Our customers dry and degas powders, small parts and trays of product that suffer at their normal boiling point.
We want to sell them a floor-standing vacuum drying oven with shelves, about 300 a year.

1. At least 2 m² of shelf, in shelves that slide right out. Each takes 8 kg of goods, in trays up to 50 mm high.
2. Any set temperature up to 180 °C. A full load is at temperature within 12 hours, so that it can warm up overnight, and every shelf settles within 10 °C of the set point.
3. 1 mbar or less, reached within 30 minutes when empty. The customer's 15 m³/h pump stands to the right of the oven, on a KF25 flange.
4. Venting with air or nitrogen from a 9.5 mm hose, at up to 0.2 bar. If the gas is left on with the door shut, the chamber must stay below 50 mbar over atmosphere.
5. The goods can be seen during a run, and the pressure can be read with all valves shut.
6. The door opens at least 150°. One person shuts it, with no more than 100 N on any handle.
7. It rolls through a 1,000 mm doorway either way round, with handles and knobs on. No taller than 1,300 mm, no heavier than 320 kg empty.
8. 220 V, single phase, 25 A at most.
9. Heating stops if the door is opened or the temperature control fails. Electrical safety to IEC 61010-1 and 61010-2-010.
10. Outer panels stay below 60 °C in a 25 °C room.
11. The inside meets water vapour and traces of ethanol, and is wiped clean.
12. Cost to make: 3,000 euros at most.

We have laser cutting, press brakes, stamping, welding, turning, milling, tube bending, polishing, powder coating and a wiring shop. Suppliers can cast, forge, extrude and mould metal, plastic and rubber, and make glass, springs and circuit boards.

The designer's answer:

**What the atmosphere and the doorway ask**

1. **Load cases.** Under vacuum every wall carries 0.1 N/mm², which is 36 kN on a 600 mm square. The walls run hotter than the shelves, so I design the chamber for 250 °C. There 304 stainless yields at about 135 MPa. Each shelf is designed for 10 kg.

2. **A square chamber.** Inside it is 600 wide, 600 high and 607 deep, or 218 L. A cylinder would stand the pressure with less metal. Round the same shelves, though, it needs an 849 mm bore, and with 93 mm of gap and wool on each side it passes 1,000 mm. The doorway rules it out.

3. **Controls on top.** The cabinet is 860 wide. A 190 mm console beside it would make 1,050 mm. On top, the same console brings the height to 1,143 mm, which the limit allows. The ports sit in a recess on the right.

**Keeping the walls from folding in**

4. **Thin walls with ribs.** Plain walls would need about 11.5 mm for the stress I accept: 0.308 × 0.1 × 600² / 11.5² = 84 MPa. That adds about 107 kg of plate and saves about 29 kg of ribs and legs, which breaks the 320 kg limit. I use 4 mm sheet with two 60 × 65 × 3 channels across each wall. The widest free bay is 163 mm: 0.1 × 163² / (2 × 4²) = 83 MPa. With 3 mm it would be 148 MPa, above yield.

5. **Two folded halves, a back plate and a 12 mm flange.** Laser and brake make these without tools of their own, which suits 300 a year and the cost aim. The flange is faced and grooved after welding, so that the seal's seat is flat.

6. **Room to grow.** At about 160 °C the flange's screws move outward by 340 × 17e-6 × 140 = 0.8 mm. Bolted hard, they would drag the painted front panel along. The screws therefore clamp shouldered bushes that slide in 12 × 16 slots. Only the four feet hold the chamber, by sleeves in slotted guides that point at the flange's middle.

**A window that seals and also vents**

7. **A floating pane.** The atmosphere presses on the door with 0.1 × 655² = 43 kN. If the glass were fixed in the door, the hinges would share that load. Instead the pane floats on four posts and moves 2.6 mm inward onto its gasket, so the force goes into the flange.

8. **19 mm tempered glass.** 0.287 × 0.1 × 628² / 19² = 31 MPa. A 15 mm pane would reach 50 MPa, the usual working limit, with nothing left for uneven heat. The post holes lie outside the seal.

9. **The springs are the relief valve.** Four springs press with 118 N each. Once the gasket's lip has followed the pane outward by 2.8 mm, they hold 590 N. The pane lifts at 590 N / 0.43 m² = 14 mbar. A separate relief valve would be one more leak path.

10. **Gasket.** A moulded endless silicone ring has no corner joints. A thin lip seals first, then a thick bead carries the load.

**Getting heat across a vacuum**

11. **Heated walls, not heated shelves.** Heated shelves would warm goods faster, but each needs sealed wires, and the shelves must slide right out. Twelve hours allows the cheaper way: fifteen mica plates on five walls. They total 4,500 W, or 20.5 A. Warming about 140 kg of chamber and 56 kg of goods takes some 20 MJ, little over an hour at full power. Radiation sets the pace, so more watts would help little.

12. **Seven shelves.** Six of 584 mm square give 2.05 m², hardly over the need; seven give 2.39 m². Bare 2 mm aluminium is light and spreads heat. Taken as a flat plate, it bends at 18 MPa under 10 kg. Ears on the back rim catch under the rails or the roof above when a shelf is drawn past its middle.

13. **75 mm of mineral wool.** It passes about 0.06 × 200 / 0.075 = 160 W/m², which leaves the skin some 16 °C over the room. With 30 mm it would be 40 °C over, and too hot. Over the ribs only 28 mm is left. All of wool, it would bring the skin to 25 + 200 / (0.028 / 0.06) / 10 = 68 °C, so 20 mm of it is aerogel blanket (0.03 W/mK): 25 + 200 / (0.020 / 0.03 + 0.008 / 0.06) / 10 = 50 °C.

14. **Control.** One probe lies under the middle shelf and two on side heaters. A separate capillary cut-out, the door switch and a relay held by the controller are in series with the contactor's coil, so any of them stops the heat.

**Vacuum line, hinges and skins**

15. **Valves.** Two turned angle valves with a 12 mm seat serve 16 mm tube. The gauge has its own stub, so it reads with both valves shut.

16. **Hinge leaves and the latches' bases, levers and keepers** are investment cast in stainless. At 600 of each a year this saves much milling and needs only small tools.

17. **Cabinet, console and door** are folded steel, powder coated. Flat bars behind the skin take the hinge and latch screws. The door weighs about 45 kg, so the front casters stand only 30 mm behind the cabinet's front, on runners that pass through the plinth. On its wheels, with the door open and a loaded shelf drawn out, the oven's 293 kg have their centre an estimated 197 mm behind that front, and the front wheels, swivelled back, stand at 75 mm. So 293 × 9.81 × 0.122 = 351 Nm hold it against a push of 250 N at the top, 250 × 1.143 = 286 Nm. With the casters 50 mm further back it would be 207 Nm, and the oven would tip.

**Bought in:** levelling casters, pane, heaters, wool, aerogel blanket, thermowells, probes, cut-out, gauge, switchgear, tube nuts, fasteners.

**Order of assembly**
- Weld, polish, passivate and leak test the chamber; fit heaters, leads, aerogel blanket and wool.
- Weld and coat the cabinet; fit casters and door switch.
- Lower the chamber in by its four eyes, then fit the flange bushes, the guides and the feet's sleeves and bolts.
- Screw the console on; fit valves, ports and their lines, then the switchgear wired on the bench.
- Fit fascia, rear panel, lid and back cover, each with its earth wire.
- Fit gasket and shelves, hang the door, and set hinges and keepers until the pane floats correctly.

**Check against the brief**
1. Shelves: area and height met, with 2.39 m² and 62 mm clear over the top shelf, the tightest. Pushed in, each bears 10 kg; for one drawn out on its ears, the load on shelf and rails has still to be worked out.
2. Temperature: designed for 200 °C. Warm-up is to be tested; I estimate 10 hours with 70 kg at 200 °C. The 10 °C limit is missed on my estimate: set to 200 °C, shelves settle between 176 and 203 °C, by surface finish and heater contact. This is the price of radiant heating. Each wall needs its own relay and probe, to be trimmed apart, and its own cut-out, as the one on the left wall would not feel another wall's relay stick. A test must show whether the trimming is enough, and all this adds cost.
3. Vacuum: to be tested. I estimate 15 minutes to 1 mbar. KF25 on the right: met.
4. Venting: 9.5 mm barb, met. The pane lifts at 14 mbar, perhaps 18 when hot and with the door set fully in; its flow at full gas supply is to be tested.
5. View: met by room light, through a window 536 mm square; there is no lamp inside, so the back of the shelves stays dim. Gauge: met, but in steps of 20 mbar, too coarse to prove 1 mbar. Whether you need a lamp and a finer gauge is still to be asked.
6. Door: 180°, met. Lever force is to be tested; I estimate 60 N, but 100 N if friction doubles.
7. Size: met, 909 wide, 907 deep with valves open, 1,143 high. Mass: met at 283 kg.
8. Supply: met, 20.5 A.
9. Heat stops: the circuit does this; the standards are to be tested. By the sum above, the oven stands the stability test of IEC 61010-1, a push of 250 N at the top, on its wheels with the door open; the sum must be redone with the door's added wool and glass.
10. Panels: missed on the door, which has no wool; elsewhere to be tested, at about 41 °C between the ribs and 50 °C over them by the sums above, and 25 + 200 / (0.041 / 0.06) / 10 = 54 °C along the chamber's edges, where the leads' ducts leave 41 mm of wool. With the pane at an estimated 150 °C, the door's one shield leaves two like steps to the room, and stands at 25 + 125 / 2 = 88 °C. The door needs wool round its window and, between pane and shield, a second shield of tempered glass with a heat-reflecting coating; their size has to be worked out. A plain one would leave three like steps, and the outer shield at 25 + 125 / 3 = 67 °C.
11. Inside: met, with stainless, aluminium, glass, silicone, PTFE and FKM.
12. Cost: not costed, so 3,000 euros isn't shown; parts, labour and the two changes below must be priced before release. Folded sheet, wall heating and bought switchgear serve it.

**Trade-offs, and what they leave open**
- Local stress peaks in the chamber may reach yield. They have to be worked out for repeated pumping, and ribs or knees thickened where they are too high; then the first one is proved hot under vacuum.
- On its wheels, with the door open and a loaded shelf drawn out, the oven tips at about 12°. It may be rolled only with the door latched, and the warning plate, blank in the model, has to say so.
- Changing a side or floor heater means taking the console off and lifting the chamber out.
- The cut-out senses a heater's back, so its dial is set well above the set point. The highest setting that keeps chamber and gasket within their 250 °C, and how hot the goods then get, are open until worked out.

Two changes are not in the model that follows, and both hold up its release: the door's wool and second shield for safety, the wall control for your 10 °C.

design.py (build123d, millimetres) builds the pieces and their assembly, and ends with product, the parts list, where each made piece names the folder of its shop programs. Its other words: bodies: what moves as one, the first standing still; joins: how the copies of a body hold; joints: a tree, each at 0 in the pose drawn; stops: copies that meet at the end of a range; followers: pushed along until they touch; springs: their two ends; order: each copy with the way it comes from, and how far; show: about six seconds of the product at work; along: threaded on before the wire is fixed; carries: the load of its use; yearly: how many are made in a year; spec: the ratings, loads, sizes and flows of such a product; tools: tool points with their payload; harnesses: wires and cables with their ends, holds and runs, cut to length; fills: oil, gas, sand, potting or vacuum in a vessel, not drawn. Part 1 of 7:

FILE: design.py
"""Vacuum drying oven, 215 litres, heated on five walls, with seven shelves."""

from math import atan2, ceil, cos, degrees, radians, sin, tan

from build123d import *


RIGHT, LEFT, BACK, FRONT, UP, DOWN = (1, 0, 0), (-1, 0, 0), (0, 1, 0), (0, -1, 0), (0, 0, 1), (0, 0, -1)
BOTH = (-1, 1)
ON, UNDER = (Align.CENTER, Align.CENTER, Align.MIN), (Align.CENTER, Align.CENTER, Align.MAX)
CUT = Mode.SUBTRACT


def facing(way, x, y, z, along=None):
    """A place at x, y, z whose own z points that way."""
    return Plane((x, y, z), x_dir=along or (BACK if way[0] else RIGHT), z_dir=way).location


def polar(radius, angle):
    return radius * cos(radians(angle)), radius * sin(radians(angle))


def row(pitch, count):
    """So many places at this pitch, evenly about 0."""
    return [pitch * (k - (count - 1) / 2) for k in range(count)]


# ---- Cabinet: y = 0 is its front
WIDTH, DEPTH, FRONT_Y, CHAMFER = 860, 742, -68, 15
CASTER_H, PLINTH_Z, SEAM_Z, TOP_Z = 82, 100, 950, 1140
SKIN, LIP, CORNER_GAP = 1.2, 25, 0.2
SIDE_X, SIDE_DEPTH = WIDTH / 2, DEPTH - SKIN
CABINET_H, CABINET_Z = SEAM_Z - PLINTH_Z, (SEAM_Z + PLINTH_Z) / 2
LIP_SCREW_X = SIDE_X - 15
BASE_T, PLINTH_INSET = 2, 5
RUNNER_W, RUNNER_L, RUNNER_T = 75, 730, PLINTH_Z - BASE_T - CASTER_H
FRONT_T, FRONT_W, FRONT_OPENING, FRONT_OPENING_R = 2, 840, 660, 40
POST_W, POST_T, POST_L = 40, 8, 845  # welded along the side, and to its lips at both ends
COVER_W, COVER_SCREW_PITCH, COVER_SLOTS, COVER_SLOT_L, COVER_SLOTS_APART = 850, 250, 24, 50, 700
LABEL_Y, LABEL_TOP, LABEL_T, RATING_PLATE, WARNING_PLATE = 66, 947, 0.5, (95, 48), (60, 68)
DOOR_SWITCH_X, DOOR_SWITCH_Z, DOOR_SWITCH_W, DOOR_SWITCH_H, DOOR_SWITCH_DEPTH, DOOR_SWITCH_POLES_APART = 290, 900, 49, 17.5, 24, 20
DOOR_SWITCH_THREAD, DOOR_SWITCH_BUSH, DOOR_SWITCH_NUT, PLUNGER_D, PLUNGER_IN, PLUNGER_OUT = 12, (-6, 4), 3, 7, 6, 2
CLEAR = {3: 3.4, 4: 4.5, 5: 5.5, 6: 6.6, 8: 9}
LOOSE = {4: 5.5, 5: 6.6, 6: 8}  # where a weld places the thread
COARSE_PITCH = {3: 0.5, 4: 0.7, 5: 0.8, 6: 1, 8: 1.25}
CLINCH_HOLE, CLINCH_STUD_L, STUD_FLANGE, STUD_L = {4: 5.4, 5: 6.4}, 12, 0.8, 16

# ---- Levelling casters
CASTER_X, CASTER_YS, CASTER_PLATE, CASTER_PLATE_T, CASTER_HOLES = 351, (30, 682), 73, 4, 58  # so far forward for the open door's weight
CASTER_TURNS = (-68, -16, -16, -16)
CASTER_D, CASTER_TOP, CASTER_SKIRT, CASTER_WINDOW, CASTER_RIM_R = 70, 72, 12, (31, 53), 1.5
RACE_D, SPIGOT_D, SPIGOT_H = 58, 20, 4  # the swivel
PAD_D, PAD_LIFT, PAD_THREAD, PAD_PITCH, PAD_SOLE = 52, 10, 12, 1.75, 13
THUMBWHEEL_Z, THUMBWHEEL_T = 42, 9
WHEEL_D, WHEEL_W, WHEEL_TRAIL, WHEEL_Z, AXLE_D, FORK_W = 36, 26, 45, 19, 6, 42

# ---- Chamber
MID_Z, CHAMBER, CHAMBER_BACK, CHAMBER_R = 520, 600, 612, 10
WALL, FLANGE, FLANGE_T, FLANGE_R, FLANGE_SCREW_XS = 4, 700, 12, 10, row(280, 3)
BREAK_W, BREAK_T, BREAK_PAD, BREAK_R = 20, 2, (24, 16), 2
SLIDER_D, SLIDER_L, SLIDER_HEAD, SLIDER_HEAD_T = 8, BREAK_T + FRONT_T + 0.4, 20, 2
FLANGE_SLOT = (SLIDER_D + 4, SLIDER_D + 8)  # at 200 C the flange's screws move by up to 0.8 outward and 1.7 upward; the rest is for the welds' scatter
FLANGE_Y, OUTER, OUTER_BACK = SKIN + FRONT_T + BREAK_T, CHAMBER / 2 + WALL, CHAMBER_BACK + WALL
RIB_W, RIB_H, RIB_T, RIB_PITCH, RIB_MID_Y = 60, 65, 3, 214, 312
KNEE_T, KNEE_L, KNEE_H, KNEE_TOE = 8, 40, 45, 8
EYE_T, EYE_D, EYE_HOLE, EYE_Z = 6, 34, 16, 38
DUCT, DUCT_D, DUCT_W = OUTER + 36, 20, 52  # the heater leads run along the chamber's edges
FOOT_W, FOOT_L, FOOT_T, FOOT_PAD_T, FOOT_WASHER_T = RIB_H + 10, RIB_W + 10, 8, 6, 4
FOOT_BOLT, SLEEVE_D, FOOT_ROOM, FOOT_LIFT = 8, 14, 5, 1  # room all round a sleeve: 2 for the hot chamber's growth, 3 for the welds' scatter
GUIDE_W, GUIDE_L, GUIDE_T, GUIDE_PLAY, GUIDE_HOLE, GUIDE_BOLTS_APART, GUIDE_WASHER_T = 40, 86, 4, 0.5, 11, 58, 3
FOOT_HOLE, SLEEVE_L = SLEEVE_D + 2 * FOOT_ROOM, FOOT_PAD_T + BASE_T + RUNNER_T + GUIDE_T + FOOT_LIFT
FOOT_X, LEG_Z = OUTER + RIB_H / 2, PLINTH_Z + FOOT_PAD_T + FOOT_T
LEG_L = MID_Z + OUTER + RIB_H - LEG_Z
SEAL_SQUARE, SEAL_R, SEAL_W, SEAL_TIGHT, FLANK_H, BEAD_H, SEAL_H, GROOVE_DEPTH = 628, 24, 19, 0.6, 16, 22.5, 26, 6
SHELVES, SHELF_PITCH, FIRST_SHELF_Z = 7, 82.6, 260
RAIL_T, RAIL_H, RAIL_LEDGE, RAIL_LIP, RAIL_FROM, RAIL_TO = 1.5, 15, 20, 8, 28, 604
SHELF, SHELF_T, SHELF_RIM, SHELF_GAP, SHELF_PLAY, EAR_W, EAR_H = 584, 2, 15, 1.5, 6, 30, 62
HEATER, BACK_HEATER, HEATER_T, HEATER_POLES, HEATER_PIN_PITCH, HEATER_HOLE = (510, 140), (440, 100), 3, 24, 9, 10
# The watts follow the mass that each wall warms, the sides with their shelves; the front plates also make up for the door
HEATER_WATTS = {"Side": 400, "Front side": 480, "Roof": 210, "Front roof": 270, "Floor": 235, "Front floor": 300, "Back": 160}
CLAMP_END, CLAMP_GAP, CLAMP_T, CLAMP_RIM, CLAMP_STUDS, STUD_PITCH, SPRING_WASHER_H = 25, 60, 1.5, 12, 2, 220, 1.8
MARK_D, MARK_W, MARK_DEPTH = 9, 0.2, 0.3
WOOL, WOOL_OFF, WOOL_FROM, WOOL_GAP, WOOL_HOLE, COLLAR_H, GLUE = 75, 18, 45, 1, 30, 838, 0.05
JACKET = 2 * (OUTER + WOOL_OFF + WOOL)
BLANKET_T, BLANKET_W = 20, RIB_W + 2 * KNEE_T  # aerogel, where ribs and legs leave little room for wool
WOOL_PIN_D, WOOL_PIN_L, WOOL_PINS_APART, WOOL_CLIP_D, WOOL_CLIP_T = 3, 32, 520, 38, 0.4
WOOL_WINDOW, WOOL_BLOCK_T, WOOL_PLUG_Y, WOOL_PLUG_L, LEADS_HOLE, LEADS_D = 140, 50, 655, 30, 46, 12

# ---- Door
DOOR_H, DOOR_BACK, DOOR_T, WINDOW, WINDOW_R = 840, -15, 1.5, 536, 10
DOOR_INSIDE = FRONT_Y + DOOR_T
STILE_W, STILE_T, STILE_L, STILE_Y = 30, 6, 820, -35
BEAM_W, BEAM_H, BEAM_T, BEAM_L, BEAM_EAR = 60, 25, 3, 824, 15
LINER, LINER_T, LINER_WINDOW, LINER_FLANGE_L, LINER_HOLE = 832, 0.8, 570, 530, 36
SHIELD, SHIELD_T, TAPE_W, TAPE_T = 596, 4, 25, 2
PANE_W, PANE_H, PANE_T, PANE_Y, PANE_HOLE = 680, 800, 19, -12, 22
PANE_GIVE = 8  # room outward, to vent overpressure: the lip follows for 2.8, hot for 1.3 more, and the door may be set 2.5 in
PANE_FLOAT, PANE_SINK = 5.5, 2.6  # room inward, and what the vacuum takes of it: 4.6 with a soft gasket that has set
MOUNT_X, MOUNT_Z, MOUNT_D, MOUNT_FOOT, BUSH_FLANGE, SEAT_T, CAP_T, PANE_PAD_T = 220, 350, 16, 2, 2, 3, 4, 1.5
CAP_D, PAD_BORE, MOUNT_TAP = 28, 12, 14
BOSS_D, BOSS_TAP, BOSS_XS = 10, 10, (355, 390)  # the liner's screws stand clear of the pane's way
BUSH_PLAY = 1  # all round a post, for the scatter of the welds and of the holes in the glass; the pane hangs so much lower
MOUNT_Y, CAP_Y, BUSH_BORE = DOOR_INSIDE + BEAM_T, PANE_Y + PANE_PAD_T + PANE_FLOAT, MOUNT_D + 2 * BUSH_PLAY
SPRING_FROM, SPRING_TO = MOUNT_Y + MOUNT_FOOT, PANE_Y - PANE_T - BUSH_FLANGE - SEAT_T
SPRING_D, SPRING_WIRE, SPRING_COILS, SPRING_FREE = 27, 2.6, 3, 36.5  # 118 N each when latched, 59 N with the door open, 203 N at the outer stop

# ---- Hinges and latches
HINGE_H, HINGE_LEAF, HINGE_T, HINGES_APART = 76, 37.5, 8, 664
HINGE_PIN, KNUCKLE_H, THRUST_T, HINGE_SCREW_OFF, HINGE_SCREW_PITCH, DOOR_SWING = 8, 36, 1.5, 25.5, 26, 180
NOTCH_DEPTH, NOTCH_R = 12, 3.5
DOOR_SETTING, RECESS_W, RECESS_DEPTH = 5, 11, 3.6  # slots in the fixed leaves and keepers set the door to its gasket, by half of this each way
DOOR_NOTCHES, FIXED_NOTCHES = [(-HINGE_H, -KNUCKLE_H / 2), (KNUCKLE_H / 2, HINGE_H)], [(-KNUCKLE_H / 2 - THRUST_T, KNUCKLE_H / 2 + THRUST_T + 0.2)]
HINGE_X, HINGE_Y = -SIDE_X - HINGE_T, DOOR_BACK / 2
LATCH_Y, LATCH_ZS, LATCH_SWING = -24, (310, 729), 60
LATCH_L, LATCH_W, LATCH_T, LATCH_DROP, LATCH_SCREWS_APART, LATCH_SCREW_X = 120, 32, 4, 37, 102, -6
KEEPER_FROM, KEEPER_W, KEEPER_BOSS, KEEPER_SCREW_X = 28, 27, 16, 44.5
SHIM_T, SHIMS = 0.5, 2  # one more or less under a keeper brings its arm midway between latch base and hook
KEEPER_Z = SHIMS * SHIM_T
LEVER_FROM, HOOK_FROM, HEAD_FROM, LEVER_TO, GRIP_FROM, GRIP_TO = 10.5, 10.5, 18, 24, 12, 33  # heights over the door's side
WEB_T, LEVER_FRONT, LEVER_BACK, LUG_BACK, PADLOCK_AT, PADLOCK_D, PADLOCK_MOUTH = 4, -4, 5, 2, (-56, 18.5), 9, 11
EDGE_R = 1
WAVE_T, CAST_R = 0.5, 0.6
BOSS_TOP = LEVER_FROM - WAVE_T
PIVOT_D, PIVOT_THREAD, PIVOT_HEAD, PIVOT_HEAD_T, PIVOT_SLOT = 10, 8, 13, 3, 1.6
ROLLER_OFF, ROLLER_ANGLE, ROLLER_D, ROLLER_L, ROLLER_BORE, ROLLER_SEAT = 15, -40, 9, 6, 6, 5
HUB_D, ARM_FROM, ARM_TO, ARM_W, ARM_L, ARM_NOSE = 15, 5, 9.5, 13, 32, 4.5
HOOK_R, HOOK_ROOT_R, HOOK_TIP, LATCH_DRAW, DWELL, PAST_CENTRE, HEEL_R = 30, 27, 15, 9.5, 6, 2.5, 23.5

# ---- Console
CONSOLE_H, CONSOLE_Z = TOP_Z - SEAM_Z, (TOP_Z + SEAM_Z) / 2
RIM, RIM_LIP, LID_INSET, LID_T, LID_HEM = 45, 15, 30, 1, 10
LID_UNDER = TOP_Z + 2 * LID_T
STRIP_T, STRIP_W, STRIP_X = 2, 50, 300  # the lid's hooks and brackets
STRIP_LAP, LID_STEP, LID_STEP_L, LID_SCREW_DROP, LID_BRACKET_H = 32, 18, RIM + 10, 32, 44
LID_HOOK_Y, LID_HOOK_OFF, LID_HOOK_L, LID_HOOK_RAMP, LID_HOOK_PLAY, LID_SLIDE = 140, 4, 8, 16, 0.4, RIM + 3
DECK_T, DECK_W, DECK_L, DECK_SCREW_Y, DECK_SCREW_PITCH, REAR_SCREWS_APART = 1.5, 853, 738, 385, 330, 120
JOIST_L, JOIST_W, JOIST_H, JOIST_YS = 700, 40, 20, (95, 340, 585)
HATCH_Y, HATCH_L, HATCH_W, HATCH_OPENING, HATCH_SCREWS_APART = 50, 150, 56, (110, 44), 130
DECK_Z = SEAM_Z + SKIN + DECK_T
POCKET_H, POCKET_DEPTH, PORT_POCKET_L, PUMP_PORT_Y, VENT_PORT_Y, DIAL_Y = 122, 32, 227, 181.5, 252, 623.5
POCKET_X, PORT_POCKET_T = SIDE_X - POCKET_DEPTH, 1.5
SLOTS, SLOT_PITCH, SLOT_L, SLOT_W, SLOT_SLANT, SLOTS_Y = 9, 20, 85, 4, 28, 427.5
FASCIA_SCREW_Y, FASCIA_SCREWS_APART = -9, 110
TAB_W, TAB_L = 40, 150
DIAL_D, DIAL_FROM, DIAL_TO, TICKS, TICK_AT, TICK_L, TICK_W, TICK_DEPTH = 38, 4, 19, 11, 14, 6, 1, 0.4
DIAL_WELL, DIAL_WELL_DEPTH, DIAL_WELL_R, DIAL_GRIP = 20, 3, 2, 4
DIAL_SHAFT, DIAL_SOCKET, DIAL_FLAT, DIAL_SCREW_Z, DIAL_SWING, INDEX_AT, INDEX_W = 6, 10, 1.6, 10, 270, 23, 1.5

# ---- Valves, gauge, ports and lines
VENT_X, VACUUM_X, VALVE_Z, VALVE_HOLE = -246, -66, 995, 45
VALVE_Y, BRACKET_T, BRACKET_L, BRACKET_FOOT, BRACKET_OVER = -47, 3, 244, 90, 28
VALVE_D, VALVE_L, VALVE_FLAT, VALVE_BORE, SEAT_D = 44, 60, 17.5, 20, 12
SEAT_Z, SIDE_PORT_Z, VALVE_MOUTH, BONNET_END, PILOT_END, O_RING_ZS = -55, -46, -78, -10, -19, (-34, -28.5)  # from the bracket
STEM_THREAD, STEM_END, FINE_PITCH, VALVE_TURNS, DISC_D, DISC_T = 12, 8, 1.5, 4, 16, 3
O_RING_BORE, O_RING_CORD, O_RING_GROOVE, PISTON_PLAY = 16, 2.4, 3.2, 0.4  # squeezed 17%, and fitted with PFPE vacuum grease
STEM_THREAD_ZS = (PILOT_END - 2, PILOT_END + 18)
STEM_END_L, STEM_FLAT, STEM_FLAT_L, DISC_TAP, BONNET_TAP = 16, 1, 10, 7, 27
BONNET_AF, BONNET_HEX, BONNET_TOP, INSERT_Z, INSERT_L, INSERT_D, INSERT_HUB = 36, 29, 50, 53, 25, 14, 22
KNOB_Z, KNOB_D, KNOB_H, KNOB_LOBES, LOBE_H, LOBE_W = 67, 60, 17, 8, 3, 12
SET_SCREW, SET_SCREW_L, SET_SCREW_Z = 5, 8, (INSERT_Z + KNOB_Z) / 2
GAUGE_X, GAUGE_Z, BEZEL_D, GAUGE_D, GAUGE_FACE, GAUGE_SWEEP = (VENT_X + VACUUM_X) / 2, 1078, 65, 60, 58, 270
GAUGE_THREAD = 14  # size 60 with M14 x 1.5, GB/T 1226
GAUGE_SCALE_R, GAUGE_TICKS, GAUGE_TICK_W = 21, {51: 2, 11: 4.5}, 0.6  # how many ticks, and how long
GAUGE_BACK, GAUGE_CLAMP, GAUGE_END, COUPLING_FROM, COUPLING_HEX, GAUGE_MOUTH = -26, -29, -52, -40, -62, -72
TUBE_D, TUBE_WALL, TUBE_R, TUBE_THREAD, STUB_L, STUB_SPIGOT = 16, 1.5, 48, 24, 28, 20
SMALL_D, SMALL_WALL, SMALL_R, SMALL_THREAD, SMALL_SPIGOT = 6, 1, 18, 12, 10
TUBE_BORE, SMALL_BORE = TUBE_D - 2 * TUBE_WALL, SMALL_D - 2 * SMALL_WALL
CONE_ANGLE, RING_BACK, CONE_MOUTH, SOCKET = 24, 5, {TUBE_D: 18.3, SMALL_D: 8.1}, {TUBE_D: 8.5, SMALL_D: 7}  # ISO 8434-1, S16 and L6
RISER_Y, JOG, PORT_SHANK, PORT_PLATE_T, RELIEF = 718, 125, 30, 8, 3
RISER_NOTCH, GROMMET_LIP, GROMMET_T = 24, 3, 2
PORT_NECK, PORT_COLLAR, PORT_SCREWS_APART, PUMP_PORT_L, VENT_PORT_L, BARB_BORE = 19, 30, 48, 50, 41, 6
PORT_COLLAR_T, BARB_AF, BARB_L, BARBS, BARB_PITCH, BARB_RAMP, BARB_ROOT, BARB_CREST = 2, 17, 22, 3, 6, 5, 8.5, 10.5
PORT_AF, PORT_FLATS = 19, (-19, -11)
KF_D, KF_RIM, KF_RECESS, KF_RECESS_DEPTH, KF_TAPER = 40, 3, 26.2, 2.5, 15  # KF25, ISO 2861
SUCTION_X, SUCTION_NOSE, STUB_RISE = -257, 10, 271
GAUGE_RISE, LEADS_X = 283, 210
SENSOR_D, SENSOR_L, SHELF_PROBE_X, SHELF_PROBE_GAP, WELLS_APART = 6, 60, 245, 2, 40  # a back heater's leads pass between the left wall's two wells
WELL_D, WELL_BORE, WELL_L, WELL_END, WELL_Y, WELL_CAP_L, WELL_CAP_T, SENSOR_LEAD = 8, 6.2, 220, 2, 716, 6, 2, 3

# ---- Controller, about the middle of its face
CONTROL_X, CONTROL_Z, FACE_W, FACE_H, FACE_END_H, FACE_T = 206, 1043.5, 145, 78, 64, 0.5
FACE_R, FACE_PLAY = 7, 0.2
CARRIER_W, CARRIER_H, CARRIER_RIM, CARRIER_HOLE, CARRIER_WASHER_T = 190, 104, 9, 7, 1.6
DISPLAY_W, DISPLAY_H, DISPLAY_X, DISPLAY_YS, DIGITS, DIGIT_PITCH, SEGMENT_PITCH = 35, 15, -44, (5, 22.5), 4, 8.4, 4.8
LAMP_XS, LAMP_Y, LAMP_D = (-12, 13, 30.5, 48), 3.5, 3
KEY_XS, KEY_Y, KEY_D = (-19.5, -2.5, 11, 24.5, 38, 54.5), -20.5, 11.5
KEYS_X, KEYS_L = (KEY_XS[0] + KEY_XS[-1]) / 2, KEY_XS[-1] - KEY_XS[0] + KEY_D
KEY_WEB, KEY_PROUD, PIP_D, PIP_GAP, TACTILE_H = 0.8, 1, 4, 0.4, 5
BOARD_W, BOARD_H, BOARD_T, BOARD_GAP, BOARD_RIM, BOARD_POST_D = 150, 82, 1.6, 8 - SKIN, 5, 4.2
BOARD_HOLES = [(x, s * (BOARD_H / 2 - BOARD_RIM)) for x in (BOARD_RIM - BOARD_W / 2, KEYS_X, BOARD_W / 2 - BOARD_RIM) for s in BOTH]
BOARD_R, BOARD_HOLE, PLUG_Y, ENABLE_PLUG_X, RELAY_PLUG_X, SUPPLY_PLUG_X = 2, 3.2, 34, 40, 50, 60
PROBE_PLUGS = [(0, PLUG_Y), (-17, PLUG_Y), (5, -4.5)]  # right wall, shelf, left wall

# ---- Switchgear
GEAR_X, GEAR_Y, GEAR_W, GEAR_L, GEAR_T, GEAR_RISE, GEAR_SCREW_X, GEAR_SCREW_Y = 130, 440, 320, 240, 2, 12, 150, 68
GEAR_Z = DECK_Z - DECK_T + GEAR_RISE + GEAR_T
DIN_X, DIN_L, DIN_W, DIN_H, DIN_T, DIN_HAT, DIN_SCREWS_APART = 78, 205, 35, 7.5, 1, 27, 175  # top-hat rail, EN 60715
MODULE, MODULE_L, MODULE_H, MODULE_PLAY, SLIM_MODULE, TERMINAL_L = 18, 84, 44, 0.5, 6.2, 64
END_STOP_X, NEUTRAL_X, LIVE_X, PLATE_EARTH_X = -20.5, -14, -7.5, 176.5
CONTROL_BREAKER_X, SUPPLY_X, ENABLE_X, CONTACTOR_X, COIL_CLAMP_X, WALL_BREAKERS_X, WALLS = 5, 25, 39, 62, 14, 128, 5
LOW_CLAMP, HIGH_CLAMP, LARGE_ENTRY, SMALL_ENTRY, ENTRY_DEPTH = 18, 32, 6.5, 4, 12  # the wires' entries, over the rail
SINK_X, SINK_W, SINK_L, SINK_H, SINK_BASE, SINK_SCREW_X, SINK_SCREW_Y = 235, 102, 120, 55, 8, 16, 48
FINS, FIN_PITCH, FIN_ROOT, FIN_TIP = 3, 11, 4, 2
RELAY_W, RELAY_L, RELAY_H, RELAY_EAR, RELAY_HOLES, RELAY_POLE = 45, 58, 23, 4, 47.6, (14, 22)
BREAKER_X, BREAKER_DEPTH, BREAKER_PIVOT, BREAKER_THROW, SWITCH_X, GLAND_X, GLAND_THREAD = 160, 48, 8, 60, 240, 30, 25
BREAKER_POLE, BREAKER_SCREWS_APART, BREAKER_TERMINALS_APART, BREAKER_WINDOW = 19, 52, 48, (32, 30)
BREAKER_STUD, BREAKER_STUD_L, BREAKER_SEAT, BREAKER_NUT_Z = 5, 16, 4, 6
SWITCH_BODY, SWITCH_DEPTH, SWITCH_TABS_APART, CORD_D = (19, 12.7), 17, 7, 14
THERMOSTAT_L, THERMOSTAT_OFF, THERMOSTAT_DEPTH, THERMOSTAT_HOLES, THERMOSTAT_TABS_APART, STANDOFF_D = 64, -10, 30, 28, 14, 7.1
SPADE_W, SPADE_T, SPADE_L = 6.3, 0.8, 8  # tab, DIN 46244
RESET_X, RESET_D, RESET_H, RESET_STROKE = -34, 6, 6, 2
TRUNKING_W, TRUNKING_T, TRUNKING_BEAD, FINGER_PITCH, FINGER_GAP, FINGER_ROOT = 40, 1.5, 0.6, 12.5, 6, 7
TRUNK_L, TRUNK_H, TRUNK_X, TRUNK_Y, BRANCH_H, BRANCHES_APART, DUCT_SCREW_IN = 325, 60, 326, 427.5, 40, 200, 45
TAPPING_D, TAPPING_L, TAPPING_PILOT = 3.5, 9.5, 2.8

# ---- Earthing, and what holds the wires
EARTH_THREAD, EARTH_Y, REAR_EARTH_X, LID_EARTH_Y = 5, 620, -25, -28
CORD_EARTH_X, BOND_XS = 90, {"rear panel": 30, "gear plate": 180, "cabinet": 210, "chamber": 235, "lid": 270}
BASE_EARTH_X, COVER_EARTH_X, COVER_EARTH_Z, FASCIA_EARTH_X, FASCIA_EARTH_Y, FRONT_EARTH_Y = 240, 120, 260, 110, -30, 65
LOCK_WASHER_T, LUG_D, LUG_T, LUG_L, LUG_OFF, LUG_H, LUG_BARREL, EARTH_SPRING_H = 0.6, 10, 0.8, 17, 11.5, 14, 5.5, 1.35
GROMMET_HOLE, GROMMET_BORE, SLIT_GROMMET_HOLE, LEADS_Y, SENSORS_X, SENSORS_APART = 30, 25, 16, 712, 382, 24
GROMMET_BORES = {"Earth grommet": 4.5, "Capillary grommet": 3, "Probe grommet": 6}
CLIP_W, CLIP_T, CLIP_REACH, CLIP_POST_D, CLIP_POST_L, CLIP_POST_TAP = 9, 1, 15, 6, 30, 7
CLIP_BORES = {"Sensor clip": 3, "Earth clip": 5, "Cable clip": 6, "Large cable clip": 7}
LEAD_BRACKET_W, LEAD_BRACKET_LAP = 18, 16
TIE_MOUNT, TIE_MOUNT_H, TIE_MOUNT_HOLE, TIE_MOUNT_SHANK, TIE_MOUNT_BARB, TIE_SLOT = (14, 10), 5, 4.8, 4.4, 5.8, (5, 2)
FRONT_TIE_Y, DOOR_PLUG_Y, TRUNK_TIE_Y, REAR_TIE_Y, SIDE_TIE_YS, FEED_X = 125, 180, 230, 640, (510, 380, 250), 155

# ---- Places: cabinet
BASE_AT = facing(DOWN, 0, DEPTH / 2, PLINTH_Z)
RUNNERS_AT = [facing((0, 0, s), s * CASTER_X, sum(CASTER_YS) / 2, CASTER_H + RUNNER_T / 2, (s, 0, 0)) for s in BOTH]
SIDES_AT = [facing((-s, 0, 0), s * SIDE_X, SIDE_DEPTH / 2, CABINET_Z) for s in BOTH]
POSTS_AT = [Pos(s * (SIDE_X - SKIN - POST_T / 2), SKIN + FRONT_T + POST_W / 2, CABINET_Z) for s in BOTH]
FRONT_AT, COVER_AT = facing(BACK, 0, SKIN, CABINET_Z), facing(FRONT, 0, DEPTH, CABINET_Z)
COVER_SCREWS = [facing(BACK, s * LIP_SCREW_X, DEPTH, CABINET_Z + z) for s in BOTH for z in row(COVER_SCREW_PITCH, 4)]
DOOR_SWITCH_AT = facing(FRONT, DOOR_SWITCH_X, SKIN, DOOR_SWITCH_Z)
CASTERS = [Pos(s * CASTER_X, y, 0) for y in CASTER_YS for s in BOTH]
SWIVELS = [at * Rot(Z=turn) for at, turn in zip(CASTERS, CASTER_TURNS)]
WHEELS = [at * facing(FRONT, -WHEEL_TRAIL, 0, WHEEL_Z) for at in SWIVELS]
CASTER_BOLTS = [at * facing(DOWN, s * CASTER_HOLES / 2, t * CASTER_HOLES / 2, CASTER_H - CASTER_PLATE_T) for at in CASTERS for s in BOTH for t in BOTH]

# ---- Places: chamber
FLANGE_AT, CHAMBER_BACK_AT = facing(FRONT, 0, FLANGE_Y, MID_Z), facing(FRONT, 0, OUTER_BACK, MID_Z)
HALVES = [Pos(0, FLANGE_Y + FLANGE_T, MID_Z) * Rot(Y=turn) * Pos(Z=-OUTER) for turn in (0, 180)]
RIB_YS = [RIB_MID_Y + s * RIB_PITCH / 2 for s in BOTH]
RIBS = [facing((0, 0, s), 0, y, MID_Z + s * OUTER) for s in BOTH for y in RIB_YS] + [facing(BACK, 0, OUTER_BACK, MID_Z + s * RIB_PITCH / 2) for s in BOTH]
LEGS = [facing((s, 0, 0), s * OUTER, y, LEG_Z, UP) for s in BOTH for y in RIB_YS]
CORNERS = [(1, 1), (1, -1), (-1, -1), (-1, 1)]  # toward x and z, a quarter turn apart
KNEES = [Pos(0, y + s * (RIB_W + KNEE_T) / 2, MID_Z) * Rot(Y=90 * k) * facing(FRONT, OUTER, KNEE_T / 2, OUTER) for k in range(len(CORNERS)) for y in RIB_YS for s in BOTH]
EYES = [at * Pos(s * (OUTER - 2 * EYE_T), 0, RIB_H) for at in RIBS[2:4] for s in BOTH]
FEET = [Pos(s * FOOT_X, y, PLINTH_Z) for s in BOTH for y in RIB_YS]
FOOT_BOLTS = [at * facing(DOWN, 0, 0, FOOT_PAD_T - SLEEVE_L) for at in FEET]
GUIDES = [facing((0, 0, s), s * FOOT_X, y, CASTER_H - GUIDE_T / 2, (s, 0, 0)) for s in BOTH for y in RIB_YS]
GUIDE_BOLTS = [at * facing(DOWN, 0, y, CASTER_H - GUIDE_T - PLINTH_Z) for at in FEET for y in row(GUIDE_BOLTS_APART, 2)]
HEAT_BREAKS = [FLANGE_AT * Rot(Z=turn) * Pos(x, (FLANGE - BREAK_W) / 2) for turn in range(0, 360, 90) for x in FLANGE_SCREW_XS]
FLANGE_SCREWS = [at * Pos(Z=SLIDER_L + SLIDER_HEAD_T) for at in HEAT_BREAKS]
SHELF_ZS = [FIRST_SHELF_Z + k * SHELF_PITCH for k in range(SHELVES)]
RAILS = [facing(UP, s * CHAMBER / 2, (RAIL_FROM + RAIL_TO) / 2, z, (-s, 0, 0)) for z in SHELF_ZS for s in BOTH]
SHELVES_AT = [Pos(0, CHAMBER_BACK - SHELF_PLAY - SHELF / 2, z) for z in SHELF_ZS]
CHAMBER_STUBS = [facing(BACK, VENT_X, OUTER_BACK, MID_Z + STUB_RISE), facing(BACK, SUCTION_X, OUTER_BACK, MID_Z - STUB_RISE)]
GAUGE_STUB_AT = facing(BACK, GAUGE_X, OUTER_BACK, MID_Z + GAUGE_RISE)
# The mouths of the sensors' wells: a probe on the back of the right wall's rear heater, a probe inside the chamber, close under the middle shelf,
# and on the back of the left wall's rear heater a probe and the cut-out's phial, so that the controller also watches the plate that the cut-out relies on
WELL_X = OUTER + HEATER_T + CLAMP_T + WELL_D / 2
WELLS = [facing(BACK, x, WELL_Y, z) for x, z in ((WELL_X, MID_Z), (SHELF_PROBE_X, SHELF_ZS[SHELVES // 2] - SHELF_PROBE_GAP - WELL_D / 2),
                                                 *((-WELL_X, MID_Z + z) for z in row(WELLS_APART, 2)))]
BAYS = (RIB_PITCH, 0, -RIB_PITCH)
SIDE_HEATERS = [facing((s, 0, 0), s * OUTER, RIB_MID_Y + bay, MID_Z, UP) for s in BOTH for bay in BAYS]
ROOF_HEATERS = [facing(UP, 0, RIB_MID_Y + bay, MID_Z + OUTER) for bay in BAYS]
FLOOR_HEATERS = [facing(DOWN, 0, RIB_MID_Y + bay, MID_Z - OUTER) for bay in BAYS]
BACK_HEATERS = [facing(BACK, 0, OUTER_BACK, MID_Z + bay, LEFT) for bay in BAYS]
WIDE_HEATERS = SIDE_HEATERS + ROOF_HEATERS + FLOOR_HEATERS
HEATER_STUDS = [at * spot for at in WIDE_HEATERS + BACK_HEATERS for spot in GridLocations(STUD_PITCH, 0, CLAMP_STUDS, 1)]
LEAD_BUSHES = [facing(BACK, s * DUCT, y, MID_Z + t * DUCT) for s, t in ((-1, 1), (1, 1), (1, -1)) for y in RIB_YS]
ROOF_WOOL_AT, FLOOR_WOOL_AT, *SIDE_WOOLS_AT = (Pos(Z=MID_Z) * Rot(Y=turn) * Pos(Z=OUTER) for turn in (0, 180, -90, 90))
BACK_WOOL_AT = facing(BACK, 0, OUTER_BACK, MID_Z)
FRONT_WOOL_AT = FRONT_AT * Pos(Z=FRONT_T + GLUE)
LEG_MIDS = [leg * Pos(X=MID_Z - LEG_Z) for leg in LEGS]
WOOL_PINS = [at * Pos(s * WOOL_PINS_APART / 2, 0, RIB_H) for at in [*RIBS, *LEG_MIDS] for s in BOTH]

# ---- Places: door
DOOR_AT = facing(BACK, 0, FRONT_Y, MID_Z)
STILES_AT = [Pos(s * (SIDE_X - DOOR_T - STILE_T / 2), STILE_Y, MID_Z) for s in BOTH]
BEAMS = [facing(BACK, 0, DOOR_INSIDE, MID_Z + s * MOUNT_Z) for s in BOTH]
BOSSES = [at * Pos(s * x, 0, BEAM_T) for at in BEAMS for s in BOTH for x in BOSS_XS]
LINER_AT = facing(FRONT, 0, DOOR_INSIDE + BEAM_H + LINER_T, MID_Z)
LINER_SCREWS = [at * Pos(Z=BEAM_H - BEAM_T + LINER_T) for at in BOSSES]
SHIELD_AT, PANE_AT = facing(BACK, 0, DOOR_INSIDE, MID_Z), facing(FRONT, 0, PANE_Y, MID_Z - BUSH_PLAY)
MOUNTS = [facing(BACK, s * MOUNT_X, 0, MID_Z + t * MOUNT_Z) for t in BOTH for s in BOTH]
BUSHES = [Pos(Z=-BUSH_PLAY) * at * facing(DOWN, 0, 0, PANE_Y - PANE_T) for at in MOUNTS]
HINGES = [Pos(HINGE_X, HINGE_Y, MID_Z + s * HINGES_APART / 2) for s in BOTH]
LEAF_HOLES = {s: [facing(LEFT, 0, s * HINGE_SCREW_OFF, z) for z in row(HINGE_SCREW_PITCH, 3)] for s in BOTH}
DOOR_LEAF_SCREWS, FIXED_LEAF_SCREWS = ([at * hole for at in HINGES for hole in LEAF_HOLES[s]] for s in BOTH)
LATCHES = [facing(RIGHT, SIDE_X, LATCH_Y, z) for z in LATCH_ZS]
LATCH_HOLES, KEEPER_HOLES = ([Pos(x, s * LATCH_SCREWS_APART / 2 - LATCH_DROP, z + LATCH_T) for s in BOTH] for x, z in ((LATCH_SCREW_X, 0), (KEEPER_SCREW_X, KEEPER_Z)))
LATCH_SCREWS, KEEPER_SCREWS = ([at * hole for at in LATCHES for hole in group] for group in (LATCH_HOLES, KEEPER_HOLES))
ROLLERS = [at * Pos(*polar(ROLLER_OFF, ROLLER_ANGLE), ARM_TO) for at in LATCHES]

# ---- Places: console
CONSOLE_SIDES_AT = [facing((-s, 0, 0), s * SIDE_X, SIDE_DEPTH / 2, CONSOLE_Z) for s in BOTH]
DECK_AT = Pos(0, DECK_L / 2, DECK_Z - DECK_T)
JOISTS = [facing(DOWN, 0, y, DECK_Z - DECK_T) for y in JOIST_YS]
RISERS = [Pos(x, RISER_Y, DECK_Z) for x in (VACUUM_X, VENT_X, GAUGE_X)]
HATCH_AT = Pos(DOOR_SWITCH_X, HATCH_Y, DECK_Z)
HATCH_SCREWS = [HATCH_AT * Pos(x, 0, DECK_T) for x in row(HATCH_SCREWS_APART, 2)]
DECK_SCREWS = [Pos(s * LIP_SCREW_X, DECK_SCREW_Y + y, DECK_Z) for s in BOTH for y in row(DECK_SCREW_PITCH, 3)]
FASCIA_AT, REAR_AT = facing(BACK, 0, FRONT_Y, CONSOLE_Z), facing(FRONT, 0, DEPTH, CONSOLE_Z)
TABS = [facing((s, 0, 0), s * (SIDE_X - SKIN - STRIP_T), 0, CONSOLE_Z) for s in BOTH]
FASCIA_SCREWS = [at * Pos(FASCIA_SCREW_Y, s * FASCIA_SCREWS_APART / 2, STRIP_T + SKIN) for at in TABS for s in BOTH]
REAR_SCREWS = [facing(BACK, s * LIP_SCREW_X, DEPTH, CONSOLE_Z + z) for s in BOTH for z in row(REAR_SCREWS_APART, 2)]
LID_HOOKS = [facing(UP, s * (SIDE_X - RIM), LID_HOOK_Y, LID_UNDER, (s, 0, 0)) for s in BOTH]
LID_BRACKETS = [Pos(s * STRIP_X, SIDE_DEPTH, LID_UNDER) for s in BOTH]
LID_SCREWS = [at * facing(BACK, 0, SKIN, -LID_SCREW_DROP) for at in LID_BRACKETS]
PUMP_PORT_AT, VENT_PORT_AT, DIAL_AT = (facing(RIGHT, POCKET_X, y, CONSOLE_Z) for y in (PUMP_PORT_Y, VENT_PORT_Y, DIAL_Y))
PORTS = [PUMP_PORT_AT, VENT_PORT_AT]
PORT_POCKET_AT, DIAL_POCKET_AT = PUMP_PORT_AT * Pos(Z=-PORT_POCKET_T), DIAL_AT * Pos(Z=-SKIN)
PORT_SCREWS = [at * Pos(X=s * PORT_SCREWS_APART / 2) for at in PORTS for s in BOTH]
THERMOSTAT_SCREWS = [DIAL_AT * Pos(X=s * THERMOSTAT_HOLES / 2) for s in BOTH]
BRACKET_AT = Pos(GAUGE_X, VALVE_Y - BRACKET_T, DECK_Z)
VALVES = [facing(FRONT, x, VALVE_Y, VALVE_Z) for x in (VENT_X, VACUUM_X)]
VALVE_STUBS = [at * facing(RIGHT, VALVE_FLAT, 0, SIDE_PORT_Z) for at in VALVES]
GAUGE_AT, CONTROL_AT = facing(FRONT, GAUGE_X, FRONT_Y, GAUGE_Z), facing(FRONT, CONTROL_X, FRONT_Y + SKIN, CONTROL_Z)
CARRIER_STUDS = [CONTROL_AT * facing(DOWN, s * (CARRIER_W / 2 - CARRIER_RIM), t * (CARRIER_H / 2 - CARRIER_RIM), 0) for s in BOTH for t in BOTH]
BOARD_FRONT = CONTROL_AT * Pos(Z=-SKIN - BOARD_GAP)
BOARD_POSTS = [CONTROL_AT * facing(DOWN, x, y, 0) for x, y in BOARD_HOLES]

# The mouths of the two fittings that each line joins
VENT_ENDS, VACUUM_ENDS = ([stub * Pos(Z=STUB_L), valve * facing(DOWN, 0, 0, VALVE_MOUTH)] for stub, valve in zip(CHAMBER_STUBS, VALVES))
GAS_ENDS, PUMP_ENDS = ([stub * Pos(Z=STUB_L), port * facing(DOWN, 0, 0, -PORT_SHANK)] for stub, port in zip(VALVE_STUBS, PORTS[::-1]))
GAUGE_ENDS = [GAUGE_STUB_AT * Pos(Z=STUB_L), GAUGE_AT * facing(DOWN, 0, 0, GAUGE_MOUTH)]

# ---- Places: switchgear
GEAR_AT, DIN_AT, SINK_AT = Pos(GEAR_X, GEAR_Y, GEAR_Z - GEAR_T), Pos(DIN_X, GEAR_Y, GEAR_Z), Pos(SINK_X, GEAR_Y, GEAR_Z)
GEAR_SCREWS = [GEAR_AT * Pos(s * GEAR_SCREW_X, t * GEAR_SCREW_Y, GEAR_T) for s in BOTH for t in BOTH]
TRUNK_AT, BRANCHES = facing(UP, TRUNK_X, TRUNK_Y, DECK_Z, BACK), [Pos(GEAR_X, GEAR_Y + s * BRANCHES_APART / 2, GEAR_Z) for s in BOTH]
TRUNK_SCREWS = [TRUNK_AT * Pos(k * (TRUNK_L / 2 - DUCT_SCREW_IN), 0, TRUNKING_T) for k in (-1, 0, 1)]
BRANCH_SCREWS = [at * Pos(s * (GEAR_W / 2 - DUCT_SCREW_IN), 0, TRUNKING_T) for at in BRANCHES for s in BOTH]
ON_RAIL, WALL_BREAKER_XS = Pos(0, GEAR_Y, GEAR_Z + DIN_H), [WALL_BREAKERS_X + x for x in row(MODULE, WALLS)]

DIN_SCREWS = [DIN_AT * Pos(x, 0, DIN_T) for x in row(DIN_SCREWS_APART, 2)]
SINK_SCREWS = [SINK_AT * Pos(s * SINK_SCREW_X, t * SINK_SCREW_Y, SINK_BASE) for s in BOTH for t in BOTH]
RELAY_AT = SINK_AT * Pos(Z=SINK_BASE)
RELAY_SCREWS = [RELAY_AT * Pos(0, s * RELAY_HOLES / 2, RELAY_EAR) for s in BOTH]
BREAKER_AT, SWITCH_AT, GLAND_AT = (facing(BACK, x, DEPTH, CONSOLE_Z, LEFT) for x in (BREAKER_X, SWITCH_X, GLAND_X))
BREAKER_HOLES = [(x, y) for x in row(BREAKER_POLE, 2) for y in row(BREAKER_SCREWS_APART, 2)]
BREAKER_SCREWS = [BREAKER_AT * Pos(hole) for hole in BREAKER_HOLES]
TOGGLE_AT = BREAKER_AT * Pos(Z=-SKIN - BREAKER_PIVOT) * Rot(X=BREAKER_THROW / 2)
BREAKER_STUDS = [(x, y) for y in row(BREAKER_TERMINALS_APART, 2) for x in row(BREAKER_POLE, 2)]  # live and neutral of the load, then of the line
THERMOSTAT_TABS, CAPILLARY_AT = (DIAL_AT * facing((s, 0, 0), THERMOSTAT_OFF + s * THERMOSTAT_L / 2, 0, -SKIN - THERMOSTAT_DEPTH / 2) for s in BOTH)

# ---- Places: earthing, and what holds the wires
# Each earth stud takes one lug, which points along the place's x; a bond runs from the stud "to ..." to the stud of that name
WELDED_EARTHS = {"cord": facing(UP, CORD_EARTH_X, EARTH_Y, DECK_Z, BACK), "rear panel": facing(FRONT, REAR_EARTH_X, SIDE_DEPTH, CONSOLE_Z, DOWN),
                 "chamber": facing(BACK, LEADS_X, OUTER_BACK, MID_Z + GAUGE_RISE), "to rear panel": facing(UP, BOND_XS["rear panel"], EARTH_Y, DECK_Z, FRONT)}
CLINCHED_EARTHS = {"lid": (LID_BRACKETS[1] * facing(DOWN, 0, LID_EARTH_Y, -LID_STEP, LEFT), STRIP_T), "back cover": (facing(FRONT, COVER_EARTH_X, DEPTH, COVER_EARTH_Z, LEFT), SKIN),
                   "cabinet": (facing(UP, BASE_EARTH_X, RISER_Y, PLINTH_Z - BASE_T, LEFT), BASE_T), "to fascia": (facing(UP, FASCIA_EARTH_X, FRONT_EARTH_Y, DECK_Z - DECK_T, LEFT), DECK_T),
                   "fascia": (facing(UP, FASCIA_EARTH_X, FASCIA_EARTH_Y, SEAM_Z, LEFT), SKIN), "to back cover": (facing(UP, COVER_EARTH_X, RISER_Y, PLINTH_Z - BASE_T, LEFT), BASE_T),
                   **{f"to {name}": (facing(UP, BOND_XS[name], EARTH_Y, DECK_Z - DECK_T, way), DECK_T) for name, way in (("gear plate", FRONT), ("cabinet", BACK), ("chamber", BACK), ("lid", FRONT))}}
EARTHS = {**{name: at * Pos(Z=STUD_FLANGE) for name, at in WELDED_EARTHS.items()}, **{name: at * Pos(Z=sheet) for name, (at, sheet) in CLINCHED_EARTHS.items()}}
LUGS = {name: at * Pos(Z=LOCK_WASHER_T) for name, at in EARTHS.items()}
COLD_LUGS = [name for name in LUGS if name != "chamber"]
EARTH_NUTS = [at * Pos(Z=LUG_T + EARTH_SPRING_H * (name == "chamber")) for name, at in LUGS.items()]

# The heaters' and the door switch's leads pass wide grommets; slit ones grip the earth wires, the capillary and the probes' leads in the deck
GROMMETS = [Pos(DUCT, LEADS_Y, DECK_Z), HATCH_AT * Pos(Z=DECK_T)]
SLIT_GROMMETS = {name: Pos(x, LEADS_Y, DECK_Z) for name, x in [
    ("Earth grommet-1", BOND_XS["cabinet"]), ("Earth grommet-2", BOND_XS["chamber"]), ("Capillary grommet-1", SENSORS_X - SENSORS_APART / 2), ("Probe grommet-1", SENSORS_X + SENSORS_APART / 2)]}
# On the deck, each for a bundle that runs along y
TIE_MOUNTS = {name: Pos(x, y, DECK_Z) for name, x, y in [
    ("mains", FEED_X, EARTH_Y), ("door plug", TRUNK_X, TRUNK_TIE_Y), ("door switch", TRUNK_X, FRONT_TIE_Y), ("low voltage", CONTROL_X + RELAY_PLUG_X, FRONT_TIE_Y),
    ("switch", 2 * TRUNK_X - DUCT, REAR_TIE_Y), ("heaters", DUCT, REAR_TIE_Y), *((f"sensors {k}", SENSORS_X, y) for k, y in enumerate((REAR_TIE_Y, *SIDE_TIE_YS, FRONT_TIE_Y), 1))]}
# The seats of the P-clips, whose eyes lie toward the place's x. Inside the jacket they stand on brackets round the chamber's back, behind it on posts on the back ribs
BRACKET_CLIPS = {name: facing(BACK, x - CLIP_REACH * out[0], OUTER_BACK + WALL, MID_Z + z - CLIP_REACH * out[2], out) for name, x, z, out in [
    *((f"left {k}", -DUCT, z, LEFT) for k, z in enumerate((270, 60, -155), 1)), *((f"right {k}", DUCT, z, RIGHT) for k, z in enumerate((270, 60, -60, -270), 1)),
    *((f"top {k}", -x, DUCT, UP) for k, x in enumerate(row(180, 4), 1))]}
POST_CLIPS = {name: facing(BACK, x, OUTER_BACK + RIB_H + CLIP_POST_L, MID_Z + z, out) for name, x, z, out in [
    ("earth 1", 180, -RIB_PITCH / 2, RIGHT), ("earth 2", 180, 125, RIGHT), ("probe 1", -200, 90, DOWN), ("probe 2", 60, 90, DOWN), ("rise", 292, 125, RIGHT),
    ("capillary 1", -200, 120, DOWN), ("capillary 2", 60, 120, DOWN), ("capillary 3", 222, 125, RIGHT)]}
CLIPS = {**BRACKET_CLIPS, **POST_CLIPS}
CLIPS_OF = {piece: [name for name in CLIPS if name.startswith(held)] for piece, held in zip(CLIP_BORES, (("probe", "capillary"), "earth", ("left", "right", "rise"), "top"))}

# Where the chamber's earth wire and the heaters' leads pass the jacket's back
SMALL_PLUG_AT, LEADS_PLUG_AT = facing(BACK, LEADS_X + LUG_OFF, WOOL_PLUG_Y, MID_Z + GAUGE_RISE), facing(BACK, DUCT, WOOL_PLUG_Y, MID_Z + DUCT)
# The stubs in each window of the jacket's back, and the way that their lines leave
WOOL_WINDOWS = [([CHAMBER_STUBS[0], GAUGE_STUB_AT], UP), ([CHAMBER_STUBS[1]], RIGHT)]


# ---- Features that many pieces share

def block(xs, ys, zs, mode=Mode.ADD):
    """A box between two values of x, of y and of z."""
    with Locations((sum(xs) / 2, sum(ys) / 2, sum(zs) / 2)):
        Box(*(abs(b - a) for a, b in (xs, ys, zs)), mode=mode)


def rod(d, z0, z1, mode=Mode.ADD, at=((0, 0),)):
    """Cylinders along z."""
    with Locations(*((x, y, (z0 + z1) / 2) for x, y in at)):
        Cylinder(d / 2, abs(z1 - z0), mode=mode)


def holes(screws, d, depth, piece_at=Location()):
    """A hole under the head of each screw, in the piece that stands at piece_at."""
    with Locations(*(piece_at.inverse() * at for at in screws)):
        Cylinder(d / 2, depth, align=UNDER, mode=CUT)


def blind_thread(at, d, depth, pitch=None):
    """A tapped hole under at; its core runs three pitches deeper."""
    pitch = pitch or COARSE_PITCH[d]
    holes([at], d, depth)
    holes([at], d - pitch, depth + 3 * pitch)


def countersunk(screws, size, depth):
    """Holes for ISO 10642 screws."""
    holes(screws, CLEAR[size], depth)
    with Locations(*screws):
        Cone(size / 2, 1.12 * size, 0.62 * size, align=UNDER, mode=CUT)


def spots(piece_at, *places):
    """Where these places fall on the flat of the piece that stands at piece_at."""
    return [tuple((piece_at.inverse() * at).position)[:2] for at in places]


def outline(points, plane=Plane.XY, radius=0):
    """A sketch through the points, with all corners rounded to radius."""
    with BuildSketch(plane) as sketch:
        with BuildLine():
            Polyline(*points, close=True)
        make_face()
        if radius:
            fillet(sketch.vertices(), radius)
    return sketch.sketch


def turned(*profile, mode=Mode.ADD):
    """Revolves a profile of (diameter, z) about z."""
    revolve(outline([(d / 2, z) for d, z in profile], Plane.XZ), Axis.Z, mode=mode)


def bore(d, z0, z1, lead=0.3):
    """A hole along z with a lead-in at both mouths."""
    turned((0, z0), (d + 2 * lead, z0), (d, z0 + lead), (d, z1 - lead), (d + 2 * lead, z1), (0, z1), mode=CUT)


def cone_seat(tube, mouth, way):
    """The cone and socket of an ISO 8434-1 fitting whose mouth looks toward z = way."""
    socket, floor = tube + 0.1, mouth - way * SOCKET[tube]
    cone_end = mouth - way * (CONE_MOUTH[tube] - socket) / 2 / tan(radians(CONE_ANGLE / 2))
    turned((0, mouth), (CONE_MOUTH[tube], mouth), (socket, cone_end), (socket, floor), (0, floor), mode=CUT)


def hexagon(across, z0, z1, mode=Mode.ADD):
    with BuildSketch(Plane.XY.offset(z0)) as sketch:
        RegularPolygon(across / 2, 6, major_radius=False)
    extrude(sketch.sketch, z1 - z0, mode=mode)


def slab(length, width, radius, z0, z1, mode=Mode.ADD, at=((0, 0),)):
    """Rectangles with round corners, from z0 to z1."""
    with BuildSketch(Plane.XY.offset(z0)) as sketch:
        with Locations(*at):
            RectangleRounded(length, width, radius)
    extrude(sketch.sketch, z1 - z0, mode=mode)


def slots(places, width, travel, depth):
    """A slot along x under each place, for a screw that is set by so much."""
    for at in places:
        with BuildSketch(Plane(at)) as sketch:
            SlotCenterToCenter(travel, width)
        extrude(sketch.sketch, -depth, mode=CUT)


def folded(points, t, plane, radius=None):
    """The section of a folded sheet: the metal lies left of the line through the points; the inside radius is t unless given."""
    radius, near = radius or t, [Vector(p) for p in points]
    lefts = [Vector(a.Y - b.Y, b.X - a.X).normalized() for a, b in zip(near, near[1:])]
    corners = list(zip([lefts[0], *lefts], [*lefts, lefts[-1]]))
    far = [p + (a + b) * (t / (1 + a.dot(b))) for p, (a, b) in zip(near, corners)]
    with BuildSketch(plane) as sketch:
        Polygon(*near, *far[::-1], align=None)
        for p, q, (a, b) in list(zip(near, far, corners))[1:-1]:
            inside, outside = (q, p) if a.cross(b).Z > 0 else (p, q)
            fillet(sketch.vertices().sort_by_distance(inside)[0], radius)
            fillet(sketch.vertices().sort_by_distance(outside)[0], radius + t)
    return sketch.sketch


def edge_plane(x, y, out):
    """The plane across a sheet's edge at x, y: its x points outward, its y up."""
    return Plane((x, y, 0), x_dir=out, z_dir=Vector(out).cross(Vector(UP)))


def flange(x, y, out, length, height, t):
    """Folds up a flange from the flat's edge at x, y; its outer face lies 2 t further out."""
    extrude(folded([(-t, 0), (2 * t, 0), (2 * t, height)], t, edge_plane(x, y, out)), length / 2, both=True)


def pan(length, width, t, ends, sides):
    """A sheet on z = 0 with flanges at -x and +x (ends) and at -y and +y (sides), 0 for none. The sides close the corners, but for a bend relief"""
    def span(size, flanges, less):
        return [s * (size / 2 - less * bool(height)) for s, height in zip(BOTH, flanges)]

    xs, ys = span(length, ends, 2 * t), span(width, sides, 2 * t)
    block(xs, ys, (0, t))
    for s, x, y, end, side in zip(BOTH, xs, ys, ends, sides):
        if end:
            flange(x, sum(ys) / 2, (s, 0, 0), ys[1] - ys[0], end, t)
            block((x + s * t, x + 2 * s * t), span(width, sides, t + CORNER_GAP), (2 * t, end))
        if side:
            flange(sum(xs) / 2, y, (0, s, 0), xs[1] - xs[0], side, t)
            block((-length / 2, length / 2), (y + s * t, y + 2 * s * t), (2 * t, side))


def chamfered_pan(height, depth, t):
    """The pan of door and fascia: two folds of 45 degrees at each end, under the top and bottom flanges. Each corner is drawn as folded, with its bend relief, and is then welded shut and dressed"""
    line = [(-SIDE_X, depth), (-SIDE_X, CHAMFER), (CHAMFER - SIDE_X, 0), (SIDE_X - CHAMFER, 0), (SIDE_X, CHAMFER), (SIDE_X, depth)]
    flat, root = SIDE_X - CHAMFER - 2 * t * tan(radians(45 / 2)), SIDE_X - CHAMFER + 2 * t
    relief = [(-root - 2 * t, 0), (root + 2 * t, 0), (root - t, 3 * t), (t - root, 3 * t)]
    extrude(folded(line, t, Plane.XZ), height / 2 - t - CORNER_GAP, both=True)
    for s in BOTH:
        extrude(outline(relief, Plane.XZ.offset(-s * (height / 2 - t))), t, both=True, mode=CUT)
        flange(0, s * (height / 2 - 2 * t), (0, s, 0), 2 * flat, depth, t)
        extrude(outline([*line[:2], (-root, 2 * t), (root, 2 * t), *line[4:]], Plane.XZ.offset(-s * (height - t) / 2)), t / 2, both=True)


def channel(xs, width, height, t, web_on_top):
    """A channel along x, standing on z = 0."""
    block(xs, (-width / 2, width / 2), (0, height))
    block(xs, (t - width / 2, width / 2 - t), (0, height - t) if web_on_top else (t, height), CUT)
